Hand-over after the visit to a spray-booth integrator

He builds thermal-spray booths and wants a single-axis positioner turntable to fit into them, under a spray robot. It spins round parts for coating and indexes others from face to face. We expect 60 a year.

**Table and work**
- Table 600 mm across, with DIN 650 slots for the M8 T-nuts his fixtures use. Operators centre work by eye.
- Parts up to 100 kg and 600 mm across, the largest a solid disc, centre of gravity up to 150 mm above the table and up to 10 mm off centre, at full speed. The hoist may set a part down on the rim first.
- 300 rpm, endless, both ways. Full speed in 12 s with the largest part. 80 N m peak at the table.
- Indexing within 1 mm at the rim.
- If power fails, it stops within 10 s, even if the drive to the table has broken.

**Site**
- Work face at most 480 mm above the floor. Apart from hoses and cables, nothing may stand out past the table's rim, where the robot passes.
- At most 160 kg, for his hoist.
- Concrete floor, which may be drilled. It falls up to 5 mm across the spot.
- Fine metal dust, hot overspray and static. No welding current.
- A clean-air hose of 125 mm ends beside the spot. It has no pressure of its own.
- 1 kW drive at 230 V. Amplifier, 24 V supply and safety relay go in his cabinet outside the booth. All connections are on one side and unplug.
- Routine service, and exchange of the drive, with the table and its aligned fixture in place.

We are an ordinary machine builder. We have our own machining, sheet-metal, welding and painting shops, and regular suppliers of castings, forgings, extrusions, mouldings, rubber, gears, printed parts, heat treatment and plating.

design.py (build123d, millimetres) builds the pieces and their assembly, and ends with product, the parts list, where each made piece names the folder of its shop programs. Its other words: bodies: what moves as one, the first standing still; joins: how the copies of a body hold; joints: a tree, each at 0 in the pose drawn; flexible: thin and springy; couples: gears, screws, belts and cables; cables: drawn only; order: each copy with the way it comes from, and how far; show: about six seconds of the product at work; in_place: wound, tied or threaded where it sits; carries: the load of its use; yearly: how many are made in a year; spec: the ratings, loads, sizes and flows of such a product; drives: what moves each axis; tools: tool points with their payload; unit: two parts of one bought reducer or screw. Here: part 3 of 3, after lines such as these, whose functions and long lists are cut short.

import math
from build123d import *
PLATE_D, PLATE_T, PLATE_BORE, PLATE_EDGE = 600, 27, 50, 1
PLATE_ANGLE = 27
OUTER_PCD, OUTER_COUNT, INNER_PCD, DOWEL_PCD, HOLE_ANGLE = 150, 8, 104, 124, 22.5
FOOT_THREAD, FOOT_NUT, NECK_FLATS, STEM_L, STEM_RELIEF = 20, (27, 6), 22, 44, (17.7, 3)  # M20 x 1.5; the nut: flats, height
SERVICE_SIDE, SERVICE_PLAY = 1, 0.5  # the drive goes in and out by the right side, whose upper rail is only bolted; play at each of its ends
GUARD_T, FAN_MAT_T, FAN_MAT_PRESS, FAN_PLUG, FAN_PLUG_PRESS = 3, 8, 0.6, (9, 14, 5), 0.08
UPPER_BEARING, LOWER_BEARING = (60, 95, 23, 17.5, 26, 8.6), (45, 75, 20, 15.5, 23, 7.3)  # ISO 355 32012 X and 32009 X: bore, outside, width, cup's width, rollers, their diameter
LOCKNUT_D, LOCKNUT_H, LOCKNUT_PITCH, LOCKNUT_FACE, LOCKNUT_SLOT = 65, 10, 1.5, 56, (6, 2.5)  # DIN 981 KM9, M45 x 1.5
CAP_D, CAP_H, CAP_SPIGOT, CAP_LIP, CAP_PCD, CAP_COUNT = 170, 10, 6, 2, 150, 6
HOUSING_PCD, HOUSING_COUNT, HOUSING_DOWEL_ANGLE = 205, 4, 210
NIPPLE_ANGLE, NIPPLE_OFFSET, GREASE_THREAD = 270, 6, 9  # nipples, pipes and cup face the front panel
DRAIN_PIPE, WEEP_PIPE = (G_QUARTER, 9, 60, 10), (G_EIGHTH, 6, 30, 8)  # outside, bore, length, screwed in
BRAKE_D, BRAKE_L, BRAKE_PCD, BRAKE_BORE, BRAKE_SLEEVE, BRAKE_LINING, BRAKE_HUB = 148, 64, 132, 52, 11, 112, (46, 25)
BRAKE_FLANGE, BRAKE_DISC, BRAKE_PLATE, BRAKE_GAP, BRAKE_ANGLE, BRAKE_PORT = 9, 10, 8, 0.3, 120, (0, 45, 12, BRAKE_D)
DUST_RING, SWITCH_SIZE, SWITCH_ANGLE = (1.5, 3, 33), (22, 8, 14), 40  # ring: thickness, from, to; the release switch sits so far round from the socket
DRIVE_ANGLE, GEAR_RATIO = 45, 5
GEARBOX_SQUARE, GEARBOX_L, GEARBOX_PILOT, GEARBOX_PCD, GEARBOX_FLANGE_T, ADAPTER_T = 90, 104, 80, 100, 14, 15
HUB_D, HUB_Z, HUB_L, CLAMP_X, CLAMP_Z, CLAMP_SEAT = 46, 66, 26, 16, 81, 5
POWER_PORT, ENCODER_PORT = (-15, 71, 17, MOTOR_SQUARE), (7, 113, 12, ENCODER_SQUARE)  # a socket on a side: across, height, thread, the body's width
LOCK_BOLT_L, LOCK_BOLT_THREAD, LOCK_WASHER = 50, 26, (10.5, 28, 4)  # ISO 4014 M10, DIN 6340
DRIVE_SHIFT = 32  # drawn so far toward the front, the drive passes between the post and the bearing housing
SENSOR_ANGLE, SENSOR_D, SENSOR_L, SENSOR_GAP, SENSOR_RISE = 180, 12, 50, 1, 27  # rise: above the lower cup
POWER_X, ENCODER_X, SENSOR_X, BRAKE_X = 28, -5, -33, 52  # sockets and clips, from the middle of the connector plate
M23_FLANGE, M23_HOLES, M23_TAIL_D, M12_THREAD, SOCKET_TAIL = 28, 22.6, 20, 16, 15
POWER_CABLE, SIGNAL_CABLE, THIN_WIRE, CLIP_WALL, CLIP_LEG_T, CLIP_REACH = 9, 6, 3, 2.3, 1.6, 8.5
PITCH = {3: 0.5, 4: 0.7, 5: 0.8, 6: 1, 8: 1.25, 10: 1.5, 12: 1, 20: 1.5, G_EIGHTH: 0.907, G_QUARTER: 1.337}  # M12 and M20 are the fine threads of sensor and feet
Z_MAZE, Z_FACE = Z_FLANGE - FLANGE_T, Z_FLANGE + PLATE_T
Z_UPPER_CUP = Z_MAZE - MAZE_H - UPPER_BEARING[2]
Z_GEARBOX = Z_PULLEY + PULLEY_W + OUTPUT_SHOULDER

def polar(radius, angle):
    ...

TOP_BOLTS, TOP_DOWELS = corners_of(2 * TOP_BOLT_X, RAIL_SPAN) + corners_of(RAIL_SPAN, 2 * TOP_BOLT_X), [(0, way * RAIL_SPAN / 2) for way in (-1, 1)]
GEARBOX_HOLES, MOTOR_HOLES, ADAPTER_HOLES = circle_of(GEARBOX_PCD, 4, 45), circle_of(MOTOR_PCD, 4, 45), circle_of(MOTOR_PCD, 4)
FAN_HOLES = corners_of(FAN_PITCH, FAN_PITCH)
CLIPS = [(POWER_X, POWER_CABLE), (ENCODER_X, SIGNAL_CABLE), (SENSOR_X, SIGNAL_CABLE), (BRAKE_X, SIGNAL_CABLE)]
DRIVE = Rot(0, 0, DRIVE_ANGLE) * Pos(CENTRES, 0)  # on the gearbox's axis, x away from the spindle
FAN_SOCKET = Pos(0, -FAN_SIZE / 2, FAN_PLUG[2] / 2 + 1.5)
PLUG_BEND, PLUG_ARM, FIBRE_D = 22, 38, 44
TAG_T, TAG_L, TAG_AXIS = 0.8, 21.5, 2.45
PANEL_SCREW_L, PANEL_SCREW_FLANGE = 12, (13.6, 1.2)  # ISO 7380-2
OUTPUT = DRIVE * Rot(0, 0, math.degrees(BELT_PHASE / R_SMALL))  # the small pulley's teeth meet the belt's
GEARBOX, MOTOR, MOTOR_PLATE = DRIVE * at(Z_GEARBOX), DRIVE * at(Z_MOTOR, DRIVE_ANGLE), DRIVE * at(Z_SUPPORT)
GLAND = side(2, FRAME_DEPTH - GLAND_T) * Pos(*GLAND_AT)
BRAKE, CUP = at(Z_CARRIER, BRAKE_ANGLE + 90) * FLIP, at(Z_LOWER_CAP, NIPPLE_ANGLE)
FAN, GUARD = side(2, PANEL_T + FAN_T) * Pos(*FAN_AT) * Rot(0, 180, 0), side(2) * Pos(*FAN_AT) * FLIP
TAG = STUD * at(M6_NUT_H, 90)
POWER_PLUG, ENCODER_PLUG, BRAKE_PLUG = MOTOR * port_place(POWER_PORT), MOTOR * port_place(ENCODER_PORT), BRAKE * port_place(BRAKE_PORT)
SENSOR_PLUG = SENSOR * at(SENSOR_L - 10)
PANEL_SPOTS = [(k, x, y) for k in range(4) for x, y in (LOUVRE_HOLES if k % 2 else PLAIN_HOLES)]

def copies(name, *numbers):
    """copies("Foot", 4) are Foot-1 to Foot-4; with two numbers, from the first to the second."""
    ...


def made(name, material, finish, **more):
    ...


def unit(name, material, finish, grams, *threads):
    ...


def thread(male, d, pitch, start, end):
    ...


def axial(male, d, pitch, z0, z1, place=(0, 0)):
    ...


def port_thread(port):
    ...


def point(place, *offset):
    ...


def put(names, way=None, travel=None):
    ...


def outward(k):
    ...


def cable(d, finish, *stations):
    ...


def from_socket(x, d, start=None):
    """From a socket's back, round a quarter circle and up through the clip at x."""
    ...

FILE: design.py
def arch(stations, end):
    """Goes on from the last station, by a half circle, down into a plug."""
    start, run = Vector(stations[-1][0]), Vector(end) - Vector(stations[-1][0])
    return [*stations, (tuple(start + run / 2 + Vector(ABOVE) * run.length / 2), tuple(run.normalized())), (end, BELOW)]


def s_bend(stations, end):
    """Goes on from the last station, by two equal arcs, up into a plug."""
    low, high = Vector(stations[-1][0]), Vector(end)
    run, up = Vector(high.X - low.X, high.Y - low.Y, 0), Vector(ABOVE)
    radius, turn = (high - low).length ** 2 / (4 * run.length), 2 * math.atan2(run.length, high.Z - low.Z)
    arcs = [((run.normalized() * (1 - math.cos(a)) + up * math.sin(a)) * radius, tuple(run.normalized() * math.sin(a) + up * math.cos(a))) for a in (turn / 2, turn)]
    return [*stations, *[(tuple(low + step), way) for step, way in arcs], (tuple(high - arcs[0][0]), arcs[0][1]), (end, ABOVE)]


ABOVE, BELOW = (0, 0, 1), (0, 0, -1)
ALONG, ACROSS = (*polar(1, DRIVE_ANGLE), 0), (*polar(1, DRIVE_ANGLE + 90), 0)
S235, DC01, C45 = "mild steel S235", "steel DC01", "steel C45"
PAINT, FRAME_PAINT, ZINC, BLACK = "#c3c5c7 paint", "#cfd0d0 paint", "zinc steel", "blackened steel"
SERVO = "AC servo motor of medium inertia (13 kg cm2), 1 kW from 2000 to 4000 rpm, 230 V, 6 A, 4.8 N m (14 peak), flange 130, with thermal protector and 17-bit absolute encoder"
REDUCER = "planetary gearbox 90, ratio 5, 6 arcmin, 50 N m, 4000 rpm, for a motor of flange 130 and shaft 22"
SPRING_BRAKE = "spring-applied brake 32 N m, 20 kJ a stop, 24 V, 40 W, bore 30, 148 x 64, with flange, dust ring, release switch and M12 connector"
LARGE_SET, SMALL_SET = "timing pulley HTD 64-8M-20, no flanges, with taper bush 2012, bore 28, keyway", "timing pulley HTD 24-8M-20, flanged, with taper bush 1108, bore 22, keyway"
UPPER_NAME, LOWER_NAME = "taper roller bearing 32012 X, 60 x 95 x 23", "taper roller bearing 32009 X, 45 x 75 x 20"
BRUSH_SET = "shaft earthing ring with conductive microfibres, press-in, 38 x 58 x 6"
FAN_SET, FILTER_SET = "axial fan 120 x 120 x 38, 24 V, 7 W, 185 m3/h, with speed signal and keyed socket", "finger guard for a fan 120, with a round G3 mat"
POSTS = ["Right post-1", "Left post-1", "Right post-2", "Left post-2"]  # in the order of the pads
LOWER_RAILS, UPPER_RAILS = ["Lower rail-1", "Lower rail-2", "Connector rail-1", "Lower rail-3"], ["Plain rail-1", "Service rail-1", "Plain rail-2", "Upper rail-1"]  # in the order of the sides
WELDED_RAILS = [(rails[k], k) for rails in (LOWER_RAILS, UPPER_RAILS) for k in range(4) if rails[k] != UPPER_RAILS[SERVICE_SIDE]]
PANELS = ["Front panel-1", "Louvre panel-1", "Rear panel-1", "Louvre panel-2"]
LARGE_WHEEL = ["Large pulley-1", "Large taper bush-1", *copies("Large bush screw", 2)]
SMALL_WHEEL = ["Small pulley-1", "Small taper bush-1", *copies("Small bush screw", 2)]
BRAKE_UNIT = ["Table brake-1", "Brake disc-1", "Brake dust ring-1", "Brake release switch-1"]
MOTOR_AXIS = point(DRIVE, 0, 0, Z_GEARBOX)
SWITCH_LEAD = [BRAKE * Rot(0, 0, -turn) for turn in (5.7, SWITCH_ANGLE / 2, SWITCH_ANGLE - 8.3)]  # from the side of the brake's socket to that of its switch
FAN_WIRE_AT = point(FAN * FAN_SOCKET, 0, -FAN_PLUG[1], 0)

product = {
    "name": "Single-axis positioner turntable",
    "yearly": 60,
    "pieces": {
        **made("Faceplate", C45, "#5d5f62 steel"), **made("Spindle", "alloy steel 42CrMo4", "ground steel"), **made("Preload spacer", C45, "ground steel"),
        **made("Spindle flange", C45, "ground steel"), **made("Labyrinth cap", C45, BLACK), **made("Lower cap", C45, BLACK), **made("Bearing housing", "cast iron", "cast iron"),
        **made("Brake carrier", C45, BLACK), **made("Slinger", "rubber NBR", "black rubber"), **made("Grease cup", "PA12", "white plastic"),
        **made("Top plate", S235, FRAME_PAINT), **made("Base plate", S235, FRAME_PAINT), **made("Corner pad", S235, FRAME_PAINT),
        **made("Right post", S235, FRAME_PAINT), **made("Left post", S235, FRAME_PAINT), **made("Lower rail", S235, FRAME_PAINT),
        **made("Upper rail", S235, FRAME_PAINT), **made("Plain rail", S235, FRAME_PAINT), **made("Connector rail", S235, FRAME_PAINT),
        **made("Foot", "stainless steel 303", "stainless steel"), **made("Service rail", S235, FRAME_PAINT), **made("Hand hole cover", DC01, ZINC),
        **made("Front panel", DC01, PAINT), **made("Rear panel", DC01, PAINT), **made("Louvre panel", DC01, PAINT),
        **made("Front gasket", "foam", "grey foam"), **made("Rear gasket", "foam", "grey foam"), **made("Side gasket", "foam", "grey foam"),
        **made("Filter pocket", DC01, PAINT), **made("Filter mat", "felt", "dark grey felt"), **made("Mat frame", "foam", "grey foam"),
        **made("Motor plate", S235, ZINC), **made("Motor support", S235, ZINC), **made("Cable stand", S235, ZINC), **made("Connector plate", S235, ZINC),

        "Servo stator": unit(SERVO, "aluminium", "black paint", 3900, port_thread(POWER_PORT)),
        "Servo rotor": unit(SERVO, "steel", "steel", 2200),
        "Servo encoder": unit(SERVO, "PA6-GF30", "red plastic", 200, port_thread(ENCODER_PORT)),

        "Gearbox case": unit(REDUCER, "aluminium", "aluminium", 2400, *[axial(False, 8, PITCH[8], GEARBOX_L, GEARBOX_L - ADAPTER_T, p) for p in ADAPTER_HOLES]),
        "Gearbox output": unit(REDUCER, "steel", "ground steel", 750),
        "Gearbox input": unit(REDUCER, "steel", "steel", 380, thread(False, 5, PITCH[5], (CLAMP_X, -0.75, CLAMP_Z), (CLAMP_X, -14, CLAMP_Z))),
        "Table brake": unit(SPRING_BRAKE, "steel", ZINC, 4900, port_thread(BRAKE_PORT)),
        "Brake disc": unit(SPRING_BRAKE, "steel hub, aluminium disc with linings", "black", 420),
        "Brake dust ring": unit(SPRING_BRAKE, "rubber NBR", "black rubber", 25), "Brake release switch": unit(SPRING_BRAKE, "pa66", "black plastic", 10),
        "Large pulley": unit(LARGE_SET, "cast iron", BLACK, 2500),
        "Large taper bush": unit(LARGE_SET, "cast iron", "cast iron", 660),
        "Large bush screw": unit(LARGE_SET, "steel", BLACK, 13),
        "Small pulley": unit(SMALL_SET, "steel", BLACK, 330),
        "Small taper bush": unit(SMALL_SET, "cast iron", "cast iron", 95),
        "Small bush screw": unit(SMALL_SET, "steel", BLACK, 3),
        "Toothed belt": unit("high-torque timing belt round-tooth 8 mm (HTD 688-8M-20 CXP), 20 wide, endless, 688 long, 86 teeth, working pull 1400 N", "rubber", "black rubber", 75),
        "Spindle key": unit("round-ended key 8 x 7 x 28, DIN 6885", C45, "bright steel", 11.5),
        "Brake key": unit("round-ended key 8 x 7 x 20, DIN 6885", C45, "bright steel", 8),
        "Gearbox key": unit("round-ended key 6 x 6 x 20, DIN 6885", C45, "bright steel", 5.3),
        "Brake circlip": {**unit("shaft circlip DIN 471 30 x 1.5, groove 28.6 x 1.6", "spring steel", "blackened spring steel", 3.2), "flexible": True},
        "Upper bearing cup": unit(UPPER_NAME, "bearing steel 100Cr6", "ground steel", 160),
        "Upper bearing cone": unit(UPPER_NAME, "bearing steel 100Cr6", "ground steel", 430),
        "Lower bearing cup": unit(LOWER_NAME, "bearing steel 100Cr6", "ground steel", 100),
        "Lower bearing cone": unit(LOWER_NAME, "bearing steel 100Cr6", "ground steel", 240),
        "Upper seal": unit("rotary shaft seal 70 x 85 x 8, type A, FKM", "rubber FKM", "brown rubber", 35),
        "Grease retainer": unit("rotary shaft seal 55 x 72 x 8, type A, FKM", "rubber FKM", "brown rubber", 30),
        "Lower seal": unit("rotary shaft seal 38 x 62 x 7, type AS, FKM", "rubber FKM", "brown rubber", 28),
        "Spindle locknut": unit("bearing locknut DIN981 KM9, M45x1.5", "steel", "steel", 120, axial(False, LOWER_BEARING[0], LOCKNUT_PITCH, -LOCKNUT_H, 0)),
        "Tab washer": unit("tab washer DIN5406 MB9", "steel", "steel", 15),
        "Fan frame": unit(FAN_SET, "PBT-GF30", "black plastic", 180), "Fan rotor": unit(FAN_SET, "PBT-GF30", "dark grey plastic", 124),
        "Fan plug": unit("keyed fan plug, 3 contacts, 3 A", "pa66", "black plastic", 1),
        "Fan guard": unit(FILTER_SET, "ABS V0", "black plastic", 22), "Fan filter": unit(FILTER_SET, "felt", "dark grey felt", 5),
        "Duct spigot": unit("flanged duct spigot 125, EN 1506, four holes on a square of 105, galvanised", "galvanised steel DX51D", ZINC, 140),
        "Key hole plug": unit("snap-in blanking plug for a hole of 50 in plate of 8", "LDPE", "black plastic", 7),
        **{name: unit(f"barrel nipple {size} x {pipe[2]}, EN 10241, galvanised", ZINC, ZINC, grams, axial(True, pipe[0], PITCH[pipe[0]], 0, -pipe[3]))
           for name, size, pipe, grams in (("Drain pipe", "R1/4", DRAIN_PIPE, 33), ("Weep pipe", "R1/8", WEEP_PIPE, 11))},
        "Grease nipple": unit("grease nipple M6, DIN 71412 A, straight", ZINC, ZINC, 3.1, axial(True, 6, PITCH[6], -5.5, 0)),
        "Panel spacer": unit("plain round spacer 6.2 x 10 x 2, stainless", "stainless steel 304", "stainless steel", 0.8),
        "Home sensor": unit("inductive proximity sensor M12x1, 24 V, PNP, 2 mm, with M12 connector", "brass", "nickel", 25, axial(True, SENSOR_D, 1, 0, SENSOR_L)),
        "Sensor nut": unit("hex lock nut M12x1, 17 across flats, 4 high", "brass", "nickel", 4, axial(False, SENSOR_D, 1, 0, 4)),
        **{name: unit("M12 cable plug, A-coded, 4 contacts, angled, 250 V, 4 A", "pa66", "black plastic", 20, axial(False, SENSOR_D, 1, 0, 10)) for name in ("Sensor plug", "Brake plug")},
        "Encoder plug": unit("circular cable plug M12 A, 8 pins, angled, shielded, 30 V, 2 A", "zinc", "nickel", 35, axial(False, ENCODER_PORT[2], 1, 0, 10)),
        "Motor power plug": unit("circular cable plug M17, 6 pins with earth, angled, 630 V, 20 A", "zinc", "nickel", 70, axial(False, POWER_PORT[2], 1, 0, 10)),
        "Power socket": unit("circular connector M23, 8 pins (3 phases, earth, 4 for the brake), flange, 630 V, 28 A, IP67", "zinc", "nickel", 55),
        "Encoder socket": unit("M12 panel socket, A-coded, 8 contacts, shielded, 30 V, 2 A, IP67", "brass", "nickel", 21, axial(True, M12_THREAD, 1.5, -SOCKET_TAIL, 0)),
        "Sensor socket": unit("M12 panel socket, A-coded, 5 contacts, 60 V, 4 A, IP67", "brass", "nickel", 21, axial(True, M12_THREAD, 1.5, -SOCKET_TAIL, 0)),
        "Socket nut": unit("hex lock nut M16x1.5, 19 across flats, 2.8 high", "brass", "nickel", 2.8, axial(False, M12_THREAD, 1.5, 0, 2.8)),
        "Earthing ring": unit(BRUSH_SET, "aluminium", "aluminium", 18), "Earthing brush": unit(BRUSH_SET, "carbon fibre felt", "black", 0.5),
        "Earth terminal": unit("insulated ring lug for M6, 2.5 mm2", "copper, tinned", "tin", 1.2),
        "Power clip": unit("P-clip 9 mm, band 12 wide, rubber-lined steel, M4", ZINC, ZINC, 6),
        "Signal clip": unit("P-clip 6 mm, band 12 wide, rubber-lined steel, M4", ZINC, ZINC, 5),
        "Panel screw": unit("flanged button head screw ISO 7380-2 M6x12", "steel", BLACK, 4.8, axial(True, 6, 1, 0, -PANEL_SCREW_L)),
        **{name: unit("hardened dowel pin 6 m6 x 20, steel, ISO 8734", "hardened steel, 60 HRC", "ground steel", 4.4) for name in ("Faceplate dowel", "Housing dowel", "Support dowel", "Top dowel")},
        "Faceplate screw M8": {"bought": "ISO4762 M8x30", "finish": ZINC}, "Faceplate screw M6": {"bought": "ISO4762 M6x30", "finish": ZINC},
        "Foot locknut": unit("hex lock nut DIN 80705 M20x1.5, 27 across flats, 6 high", ZINC, ZINC, 15, axial(False, FOOT_THREAD, PITCH[FOOT_THREAD], 0, FOOT_NUT[1])),
        "Motor plate screw": unit("hexagon bolt with plain shank ISO 4014 M10x50, 8.8", "steel", ZINC, 42, axial(True, 10, PITCH[10], LOCK_BOLT_THREAD - LOCK_BOLT_L, -LOCK_BOLT_L)),
        "Motor plate washer": unit("hardened washer DIN 6340, 10.5 x 28 x 4", "steel", BLACK, 17),
        "Earth stud": {"bought": "ISO4017 M6x25", "finish": "brass"},
        "Top bolt": {"bought": "ISO4017 M8x25", "finish": ZINC}, "Top washer": {"bought": "ISO7089 M8"},
        "Labyrinth cap screw": {"bought": "ISO4762 M5x16"}, "Lower cap screw": {"bought": "ISO4762 M5x50"}, "Housing screw": {"bought": "ISO4762 M10x25"},
        "Brake screw": {"bought": "ISO4762 M6x70"}, "Input clamp screw": {"bought": "ISO4762 M5x16"}, "Gearbox screw": {"bought": "ISO4762 M6x30"},
        "Gearbox nut": {"bought": "ISO7040 M6"}, "Cup screw": {"bought": "ISO7380 M5x10"}, "Cover screw": {"bought": "ISO7380 M5x10"},
        "Motor screw": {"bought": "ISO4762 M8x25"}, "Jack screw": {"bought": "ISO4017 M6x45"}, "Jack nut": {"bought": "ISO4032 M6"}, "Support screw": {"bought": "ISO4762 M8x20"},
        "Fan screw": {"bought": "ISO7380 M4x20"}, "Fan nut": {"bought": "ISO10511 M4"}, "Earth nut": {"bought": "ISO4032 M6"}, "Earth washer": {"bought": "ISO7089 M6"},
        "Stand screw": {"bought": "ISO7380 M5x10"}, "Clip screw": {"bought": "ISO4762 M4x6"}, "Connector plate screw": {"bought": "ISO7380 M5x10"},
        "Socket screw": {"bought": "ISO4762 M3x6"},
    },
    "bodies": {
        "frame": ["Base plate-1"],
        "table": ["Faceplate-1", *copies("Faceplate screw M8", OUTER_COUNT), *copies("Faceplate screw M6", 4), *copies("Faceplate dowel", 2), "Spindle-1", "Spindle flange-1", "Upper bearing cone-1",
                  "Preload spacer-1", "Lower bearing cone-1", "Tab washer-1", "Spindle locknut-1", "Slinger-1", "Brake key-1", "Brake disc-1", "Brake circlip-1", "Spindle key-1", *LARGE_WHEEL],
        "output": ["Gearbox output-1", "Gearbox key-1", *SMALL_WHEEL],
        "rotor": ["Servo rotor-1", "Gearbox input-1", "Input clamp screw-1"],
        "fan": ["Fan rotor-1"],
    },
    "joins": [
        # Every screw in the table, the cartridge and the drive is set with medium thread locker.
        # The frame is MAG-welded in a jig, from the inside so that the gaskets' lands stay flat, and the filter pockets are spot-welded; beads and spots aren't drawn
        *[[name, "Base plate-1", "weld"] for name in copies("Corner pad", 4)],
        *[[name, "Base plate-1", "weld"] for name in POSTS + LOWER_RAILS],
        *[[name, POSTS[(k + corner) % 4], "weld"] for name, k in WELDED_RAILS for corner in (2, 3)],
        *[[f"Filter pocket-{k + 1}", f"Louvre panel-{k // 2 + 1}", "weld"] for k in range(4)],
        *[[f"Filter mat-{k}", f"Filter pocket-{k}", "rests"] for k in (1, 2, 3, 4)],
        *[[f"Mat frame-{k + 1}", f"Louvre panel-{k // 2 + 1}", "glue"] for k in range(4)],
        ["Key hole plug-1", "Base plate-1", "snap"], ["Fan plug-1", "Fan frame-1", "press"], ["Fan filter-1", "Duct spigot-1", "press"], ["Slinger-1", "Spindle-1", "press"],
        ["Front gasket-1", "Front panel-1", "glue"], ["Rear gasket-1", "Rear panel-1", "glue"], *[[f"Side gasket-{k}", f"Louvre panel-{k}", "glue"] for k in (1, 2)],
        *[[f"Panel spacer-{n + 1}", PANELS[k], "glue"] for n, (k, _, _) in enumerate(PANEL_SPOTS)],
        ["Spindle flange-1", "Spindle-1", "press"], ["Upper bearing cone-1", "Spindle-1", "press"], ["Lower bearing cone-1", "Spindle-1", "press"],
        ["Upper bearing cup-1", "Bearing housing-1", "press"], ["Lower bearing cup-1", "Bearing housing-1", "press"],
        ["Upper seal-1", "Labyrinth cap-1", "press"], ["Grease retainer-1", "Bearing housing-1", "press"], ["Lower seal-1", "Lower cap-1", "press"], ["Earthing ring-1", "Brake carrier-1", "press"],
        *[[name, "Spindle flange-1", "press"] for name in copies("Faceplate dowel", 2)], ["Housing dowel-1", "Top plate-1", "press"], *[[f"Top dowel-{k}", f"Plain rail-{k}", "press"] for k in (1, 2)],
        *[[f"Support dowel-{k + 1}", f"Motor support-{k // 2 + 1}", "press"] for k in range(4)],
        ["Large taper bush-1", "Spindle-1", "clamp"], ["Small taper bush-1", "Gearbox output-1", "clamp"], ["Gearbox input-1", "Servo rotor-1", "clamp"],
    ],
    "joints": [
        {"name": "table", "type": "hinge", "on": "frame", "moves": "table", "at": [0, 0, Z_UPPER_CUP], "axis": [0, 0, 1]},
        {"name": "gearbox output", "type": "hinge", "on": "frame", "moves": "output", "at": MOTOR_AXIS, "axis": [0, 0, 1]},
        {"name": "motor rotor", "type": "hinge", "on": "frame", "moves": "rotor", "at": point(MOTOR, 0, 0, 0), "axis": [0, 0, 1]},
        {"name": "fan", "type": "hinge", "on": "frame", "moves": "fan", "at": point(FAN, 0, 0, 0), "axis": [0, 1, 0]},
    ],
    "couples": [
        {"follows": "gearbox output", "drive": "table", "between": ["Small pulley-1", "Large pulley-1"], "belt": "Toothed belt-1"},
        {"follows": "motor rotor", "drive": "gearbox output", "ratio": GEAR_RATIO, "between": ["Gearbox input-1", "Gearbox output-1"], "unit": True},
    ],
    # At 4000 rpm the servo gives 2.4 N m, which is 29 through 13.3:1 at 91%. The amplifier limits the peak to 6.6 N m, and so the belt's pull to 980 N.
    # Rotor and gearbox have 14 kg cm2. The load's inertia is 11 times that with the bare table, 19 times with a part of 2 kg m2, and 29 times at the limit of 4.5 kg m2.
    # The brake is on the spindle, beyond the belt. Without power it stops the fullest table from 300 rpm in 7 s, and takes 3.5 kJ of the 20 that it bears.
    # The servo could turn through the shut brake, so it is enabled only while the release switch is closed; its overload model is set to the table's 29 N m.
    "drives": [{"joint": "table", "by": ["Servo stator-1", "Servo rotor-1"], "rated": 29, "peak": 80, "speed": 1800, "brake": True}],
    "tools": [{"on": "Faceplate-1", "at": [0, 0, Z_FACE], "payload_kg": 100}],
    # Standing free, the table bears an unbalance of 0.2 kg m at 300 rpm, or 0.8 at 150, with twice that to tipping.
    # Bolted down it bears 1.5 kg m at 300 rpm, which is 100 kg 15 mm off centre: the worst foot is pulled with 1.5 kN, and each bolt clamps with 10 kN (20 N m).
    # The site's four M10 x 90 bolts drop through the hollow feet, with the panels off, into sleeves bonded flush in the floor.
    "carries": [{"on": ["Faceplate-1"], "newtons": 1000}],
    # The amplifier with its 10 A breaker and motor overload model, the braking resistor, the 24 V supply and the two-channel safety relay with the stop button stand in the booth's control cabinet.
    # Motor rail: amplifier, 3 x 230 V, 6 A rated and 8.3 A at its limit -> M23 socket U, V, W, PE -> power cable 4 x 1.5 mm2 -> servo. The stop button ramps down, then cuts the torque (STO) and the brake's coil.
    # Brake rail: 24 V, 1.7 A from the safety relay, fused 3.15 A, with a varistor -> M23 socket A, B -> brake cable 4 x 0.5 mm2 -> spring brake, which closes without power.
    # Release switch: 24 V, 10 mA -> M23 socket C, D -> the brake cable's other pair -> switch, in series with the amplifier's enable input. The safety relay resets only after it has opened at a stop.
    # Encoder rail: 5 V, 0.15 A, backup cell and serial data from the amplifier -> M12 socket of 8 pins -> shielded encoder cable -> absolute encoder, which also reports the winding's thermal protector.
    # Sensor rail: 24 V, 0.02 A, fused 0.25 A -> M12 socket of 5 pins, 1 and 3 -> sensor cable -> inductive sensor, whose output, pin 4, is the amplifier's home and belt-watch input.
    # Fan rail: 24 V, 0.29 A and 0.6 A at the start, with a slow 1 A fuse of its own -> the same socket, 2 and 3 -> fan lead 3 x 0.25 mm2 -> fan, whose speed signal, pin 5, the controller watches.
    # The fan takes 40 m3/h of clean air from outside the booth, through the site's hose of 125 on its spigot, and blows it out at the louvres.
    # That keeps the cabinet above the booth's pressure, and its air 14 K above the intake's with 250 W of losses. The mats behind the louvres keep dust out while the fan stands.
    # Earth: M23 socket PE -> 2.5 mm2 wire -> earth stud; spindle -> earthing ring -> cartridge -> top plate -> frame. Cartridge, top plate and panels are bonded by their screws, on masked seats.
    # No cable crosses the joint. Each is drawn as its sheath, up to the back of its socket or plug, without cores and contacts
    "cables": [
        cable(POWER_CABLE, "orange rubber", *s_bend(from_socket(POWER_X, POWER_CABLE), point(POWER_PLUG, 0, PLUG_ARM, PLUG_BEND))),
        cable(SIGNAL_CABLE, "green rubber", *s_bend(from_socket(ENCODER_X, SIGNAL_CABLE), point(ENCODER_PLUG, 0, PLUG_ARM, PLUG_BEND))),
        cable(SIGNAL_CABLE, "black rubber", *from_socket(SENSOR_X, SIGNAL_CABLE), ((-96, 106, 237), (0.1, -0.7, 0.7)), (point(SENSOR_PLUG, 0, PLUG_ARM, PLUG_BEND), (0, -1, 0))),
        cable(SIGNAL_CABLE, "grey rubber", *arch(from_socket(BRAKE_X, SIGNAL_CABLE, POWER_X + 7.5), point(BRAKE_PLUG, 0, PLUG_ARM, PLUG_BEND))),
        cable(THIN_WIRE, "black plastic", *[(point(place, 0, BRAKE_D / 2 + 2, BRAKE_PORT[1]), tuple(place.x_axis.direction)) for place in SWITCH_LEAD]),
        cable(THIN_WIRE, "red plastic", (point(GLAND, SENSOR_X, 5.5, SOCKET_TAIL), (0, -1, 0)), ((-101, 158, 120), ABOVE), ((-86, 157, 150), (0.7, 0, 0.7)), (FAN_WIRE_AT, ABOVE)),
        cable(THIN_WIRE, "green-yellow plastic", (point(GLAND, POWER_X, -7, SOCKET_TAIL), (0, -1, 0)), ((-58, 160, 78), (-1, 0, -0.2)), ((-112, 153, 66), (-1, -0.4, -0.1)),
              (point(TAG, TAG_L, 0, TAG_AXIS), (0, -1, 0))),
    ],
    "order": [
        put("Base plate-1"), put(copies("Corner pad", 4), BELOW, 20), put(POSTS, ABOVE, 20),
        *[put(name, outward(k), 25) for name, k in WELDED_RAILS], put(copies("Top dowel", 2), ABOVE, 20),
        # The foot under the drive is the datum: it is locked now, and the other three level the table.
        put(copies("Foot", 4), BELOW, 45), put(copies("Foot locknut", 4), ABOVE, 25),
        put("Hand hole cover-1", ABOVE, 20), put(copies("Cover screw", 4), ABOVE, 20), put("Key hole plug-1", BELOW, 15),
        *[step for k in (1, 2) for step in (
            {"group": f"support {k}", "steps": [put(f"Motor support-{k}"), put(copies("Support dowel", 2 * k - 1, 2 * k), BELOW, 20)]}, put(f"@support {k}", ABOVE, 20))],
        put(copies("Support screw", 4), BELOW, 25),
        put("Earth stud-1", BELOW, 30), put("Earth nut-1", ABOVE, 25), put("Earth terminal-1", ABOVE, 20), put("Earth washer-1", ABOVE, 20), put("Earth nut-2", ABOVE, 20),
        {"group": "stand", "steps": [put("Cable stand-1"), put(["Power clip-1", *copies("Signal clip", 3)], outward(2), 20), put(copies("Clip screw", len(CLIPS)), outward(2), 15)]},
        put("@stand", ABOVE, 320), put(copies("Stand screw", 2), ABOVE, 320),
        {"group": "sockets", "steps": [put("Connector plate-1"), put(["Power socket-1", "Encoder socket-1", "Sensor socket-1"], outward(2), 20),
                                       put(copies("Socket screw", 4), outward(2), 25), put(copies("Socket nut", 2), outward(0), 20)]},
        put("@sockets", outward(2), 25), put(copies("Connector plate screw", 4), outward(2), 15),
        # The head, too, is built on the bench. Its taper roller bearings come apart: the cups are pressed into the bare housing, which stands on the press's bed, and the cones onto the spindle.
        {"group": "head", "steps": [
            put("Spindle-1"), put("Spindle flange-1", BELOW, 335), put(copies("Faceplate dowel", 2), ABOVE, 20),
            {"group": "upper cap", "steps": [put("Labyrinth cap-1"), put("Upper seal-1", BELOW, 15)]}, put("@upper cap", BELOW, 320),
            put("Upper bearing cone-1", BELOW, 300),
            {"group": "housing", "steps": [put("Bearing housing-1"), put("Grease retainer-1", ABOVE, 80), put("Upper bearing cup-1", ABOVE, 40), put("Lower bearing cup-1", BELOW, 30)]},
            put("@housing", BELOW, 310), put(copies("Labyrinth cap screw", CAP_COUNT), BELOW, 25),
            put("Preload spacer-1", BELOW, 165), put("Lower bearing cone-1", BELOW, 160), put("Tab washer-1", BELOW, 140), put("Spindle locknut-1", BELOW, 140),
            put("Top plate-1", BELOW, 300), put("Housing dowel-1", ABOVE, 25), put(copies("Housing screw", HOUSING_COUNT), ABOVE, 30),
            {"group": "lower cap", "steps": [put("Lower cap-1"), put("Lower seal-1", ABOVE, 30)]}, put("@lower cap", BELOW, 150), put("Slinger-1", BELOW, 125),
            {"group": "carrier", "steps": [put("Brake carrier-1"), put(["Earthing ring-1", "Earthing brush-1"], BELOW, 15)]}, put("@carrier", BELOW, 130), put(copies("Lower cap screw", 4), BELOW, 60),
            put([*copies("Grease nipple", 2), "Drain pipe-1", "Weep pipe-1"], (*polar(1, NIPPLE_ANGLE), 0), 35),
            {"group": "sensor", "steps": [put("Home sensor-1"), put("Sensor nut-1", (*polar(1, SENSOR_ANGLE), 0), 30)]}, put("@sensor", (*polar(1, SENSOR_ANGLE), 0), 35),
            put("Brake key-1", (*polar(1, PLATE_ANGLE), 0), 15), put(BRAKE_UNIT, BELOW, 110), put("Brake circlip-1", BELOW, 75), put(copies("Brake screw", 3), BELOW, 80),
            put("Spindle key-1", (*polar(1, PLATE_ANGLE), 0), 15), put(LARGE_WHEEL, BELOW, 45)]},
        put("@head", ABOVE, 300),
        # The drive is built on the bench and slid in from the right, under the top plate; it leaves the same way, with the table where it stands.
        {"group": "drive", "steps": [
            put(["Gearbox case-1", "Gearbox output-1", "Gearbox input-1"]), put("Motor plate-1", BELOW, 60), put(copies("Gearbox screw", 4), BELOW, 35),
            *[{"put": [f"Gearbox nut-{k + 1}"], "path": [[0, 0, 15], [*polar(45, DRIVE_ANGLE + 45 + 90 * k), 0]]} for k in range(4)],
            put("Gearbox key-1", (OUTPUT * Pos(1, 0)).position - OUTPUT.position, 15), put(SMALL_WHEEL, BELOW, 45),
            put(["Servo stator-1", "Servo rotor-1", "Servo encoder-1"], ABOVE, 65), put(copies("Motor screw", 4), ABOVE, 145), put("Input clamp screw-1", ACROSS, 60)]},
        {"put": ["@drive"], "path": [[0, -DRIVE_SHIFT, 0], [180, 0, 0]]},
        *[{"put": [f"Motor plate {name}-{k}"], "path": [[0, 0, lift], way_out]} for k, way_out in ((1, [0, 90, 0]), (2, [90, 0, 0])) for name, lift in (("washer", 15), ("screw", LOCK_BOLT_L + 5))],
        *[step for k in (1, 2) for step in ({"group": f"jack {k}", "steps": [put(f"Jack screw-{k}"), put(f"Jack nut-{k}", [-v for v in ALONG], 45)]}, put(f"@jack {k}", ALONG, 35))],
        put("Service rail-1", outward(SERVICE_SIDE), 25),
        put(copies("Top washer", len(TOP_BOLTS)), ABOVE, 15), put(copies("Top bolt", len(TOP_BOLTS)), ABOVE, 35),
        put("Sensor plug-1", (*polar(1, SENSOR_ANGLE), 0), 20), put("Brake plug-1", (*polar(1, BRAKE_ANGLE), 0), 14),
        *[{"put": [name], "path": [[-30, 0, 0], [0, 0, -drop], [0, 130, 0]]} for name, drop in (("Encoder plug-1", 30), ("Motor power plug-1", 10))],
        # The belt is endless: with the motor plate slid in, it is passed under the pulleys from the front, lifted onto them and jacked tight
        {"put": ["Toothed belt-1"], "in_place": "wound"},
        put("Grease cup-1", (*polar(1, NIPPLE_ANGLE), 0), 30), put("Cup screw-1", ABOVE, 15),
        put("Faceplate-1", ABOVE, 25), put(copies("Faceplate screw M8", OUTER_COUNT) + copies("Faceplate screw M6", 4), ABOVE, 45),
        {"group": "front", "steps": [put("Front panel-1"), put("Front gasket-1", outward(2), 20), put(copies("Panel spacer", 1, 7), outward(2), 10)]}, put("@front", outward(0), 25), put(copies("Panel screw", 1, 7), outward(0), 15),
        {"group": "rear", "steps": [
            put("Rear panel-1"), put("Rear gasket-1", outward(0), 20), put(copies("Panel spacer", 16, 22), outward(0), 10),
            put(["Fan frame-1", "Fan rotor-1"], outward(0), 20), put("Fan guard-1", outward(2), 15), put("Duct spigot-1", outward(2), 15), put(copies("Fan screw", 4), outward(2), 25),
            *[{"put": [f"Fan nut-{k + 1}"], "path": [[0, -10, 0], [math.copysign(15, -x), 0, math.copysign(15, y)]]} for k, (x, y) in enumerate(FAN_HOLES)],
            put("Fan filter-1", outward(2), 50), put("Fan plug-1", BELOW, 12)]},
        put("@rear", outward(2), 60), put(copies("Panel screw", 16, 22), outward(2), 15),
        *[step for n, k, first in ((1, 1, 8), (2, 3, 23)) for step in (
            {"group": f"side {n}", "steps": [put(f"Louvre panel-{n}"), put(copies("Filter pocket", 2 * n - 1, 2 * n), outward(k + 2), 20),
                                             {"put": copies("Mat frame", 2 * n - 1, 2 * n), "path": [[*polar(6, 90 * k + 90), 0], [0, 0, 72]]},
                                             put(copies("Filter mat", 2 * n - 1, 2 * n), ABOVE, 72), put(f"Side gasket-{n}", outward(k + 2), 25),
                                             put(copies("Panel spacer", first, first + 7), outward(k + 2), 10)]},
            put(f"@side {n}", outward(k), 30), put(copies("Panel screw", first, first + 7), outward(k), 15))],
    ],
    "show": [{"move": {"table": 90}, "seconds": 1}, {"move": {"table": 180}, "seconds": 1}, {"move": {"table": 0}, "seconds": 1.2}, {"move": {"table": 720}, "seconds": 3, "steady": True}],
    "spec": {"grams": 135000, "size": [PLATE_D, PLATE_D, Z_FACE], "volts": 230, "watts": 1000,
             "loads": [{"on": "Faceplate-1", "newtons": 1000, "way": [0, 0, -1], "at": [0, 0, Z_FACE]}, {"joint": "table", "newton_metres": 80}]},
}
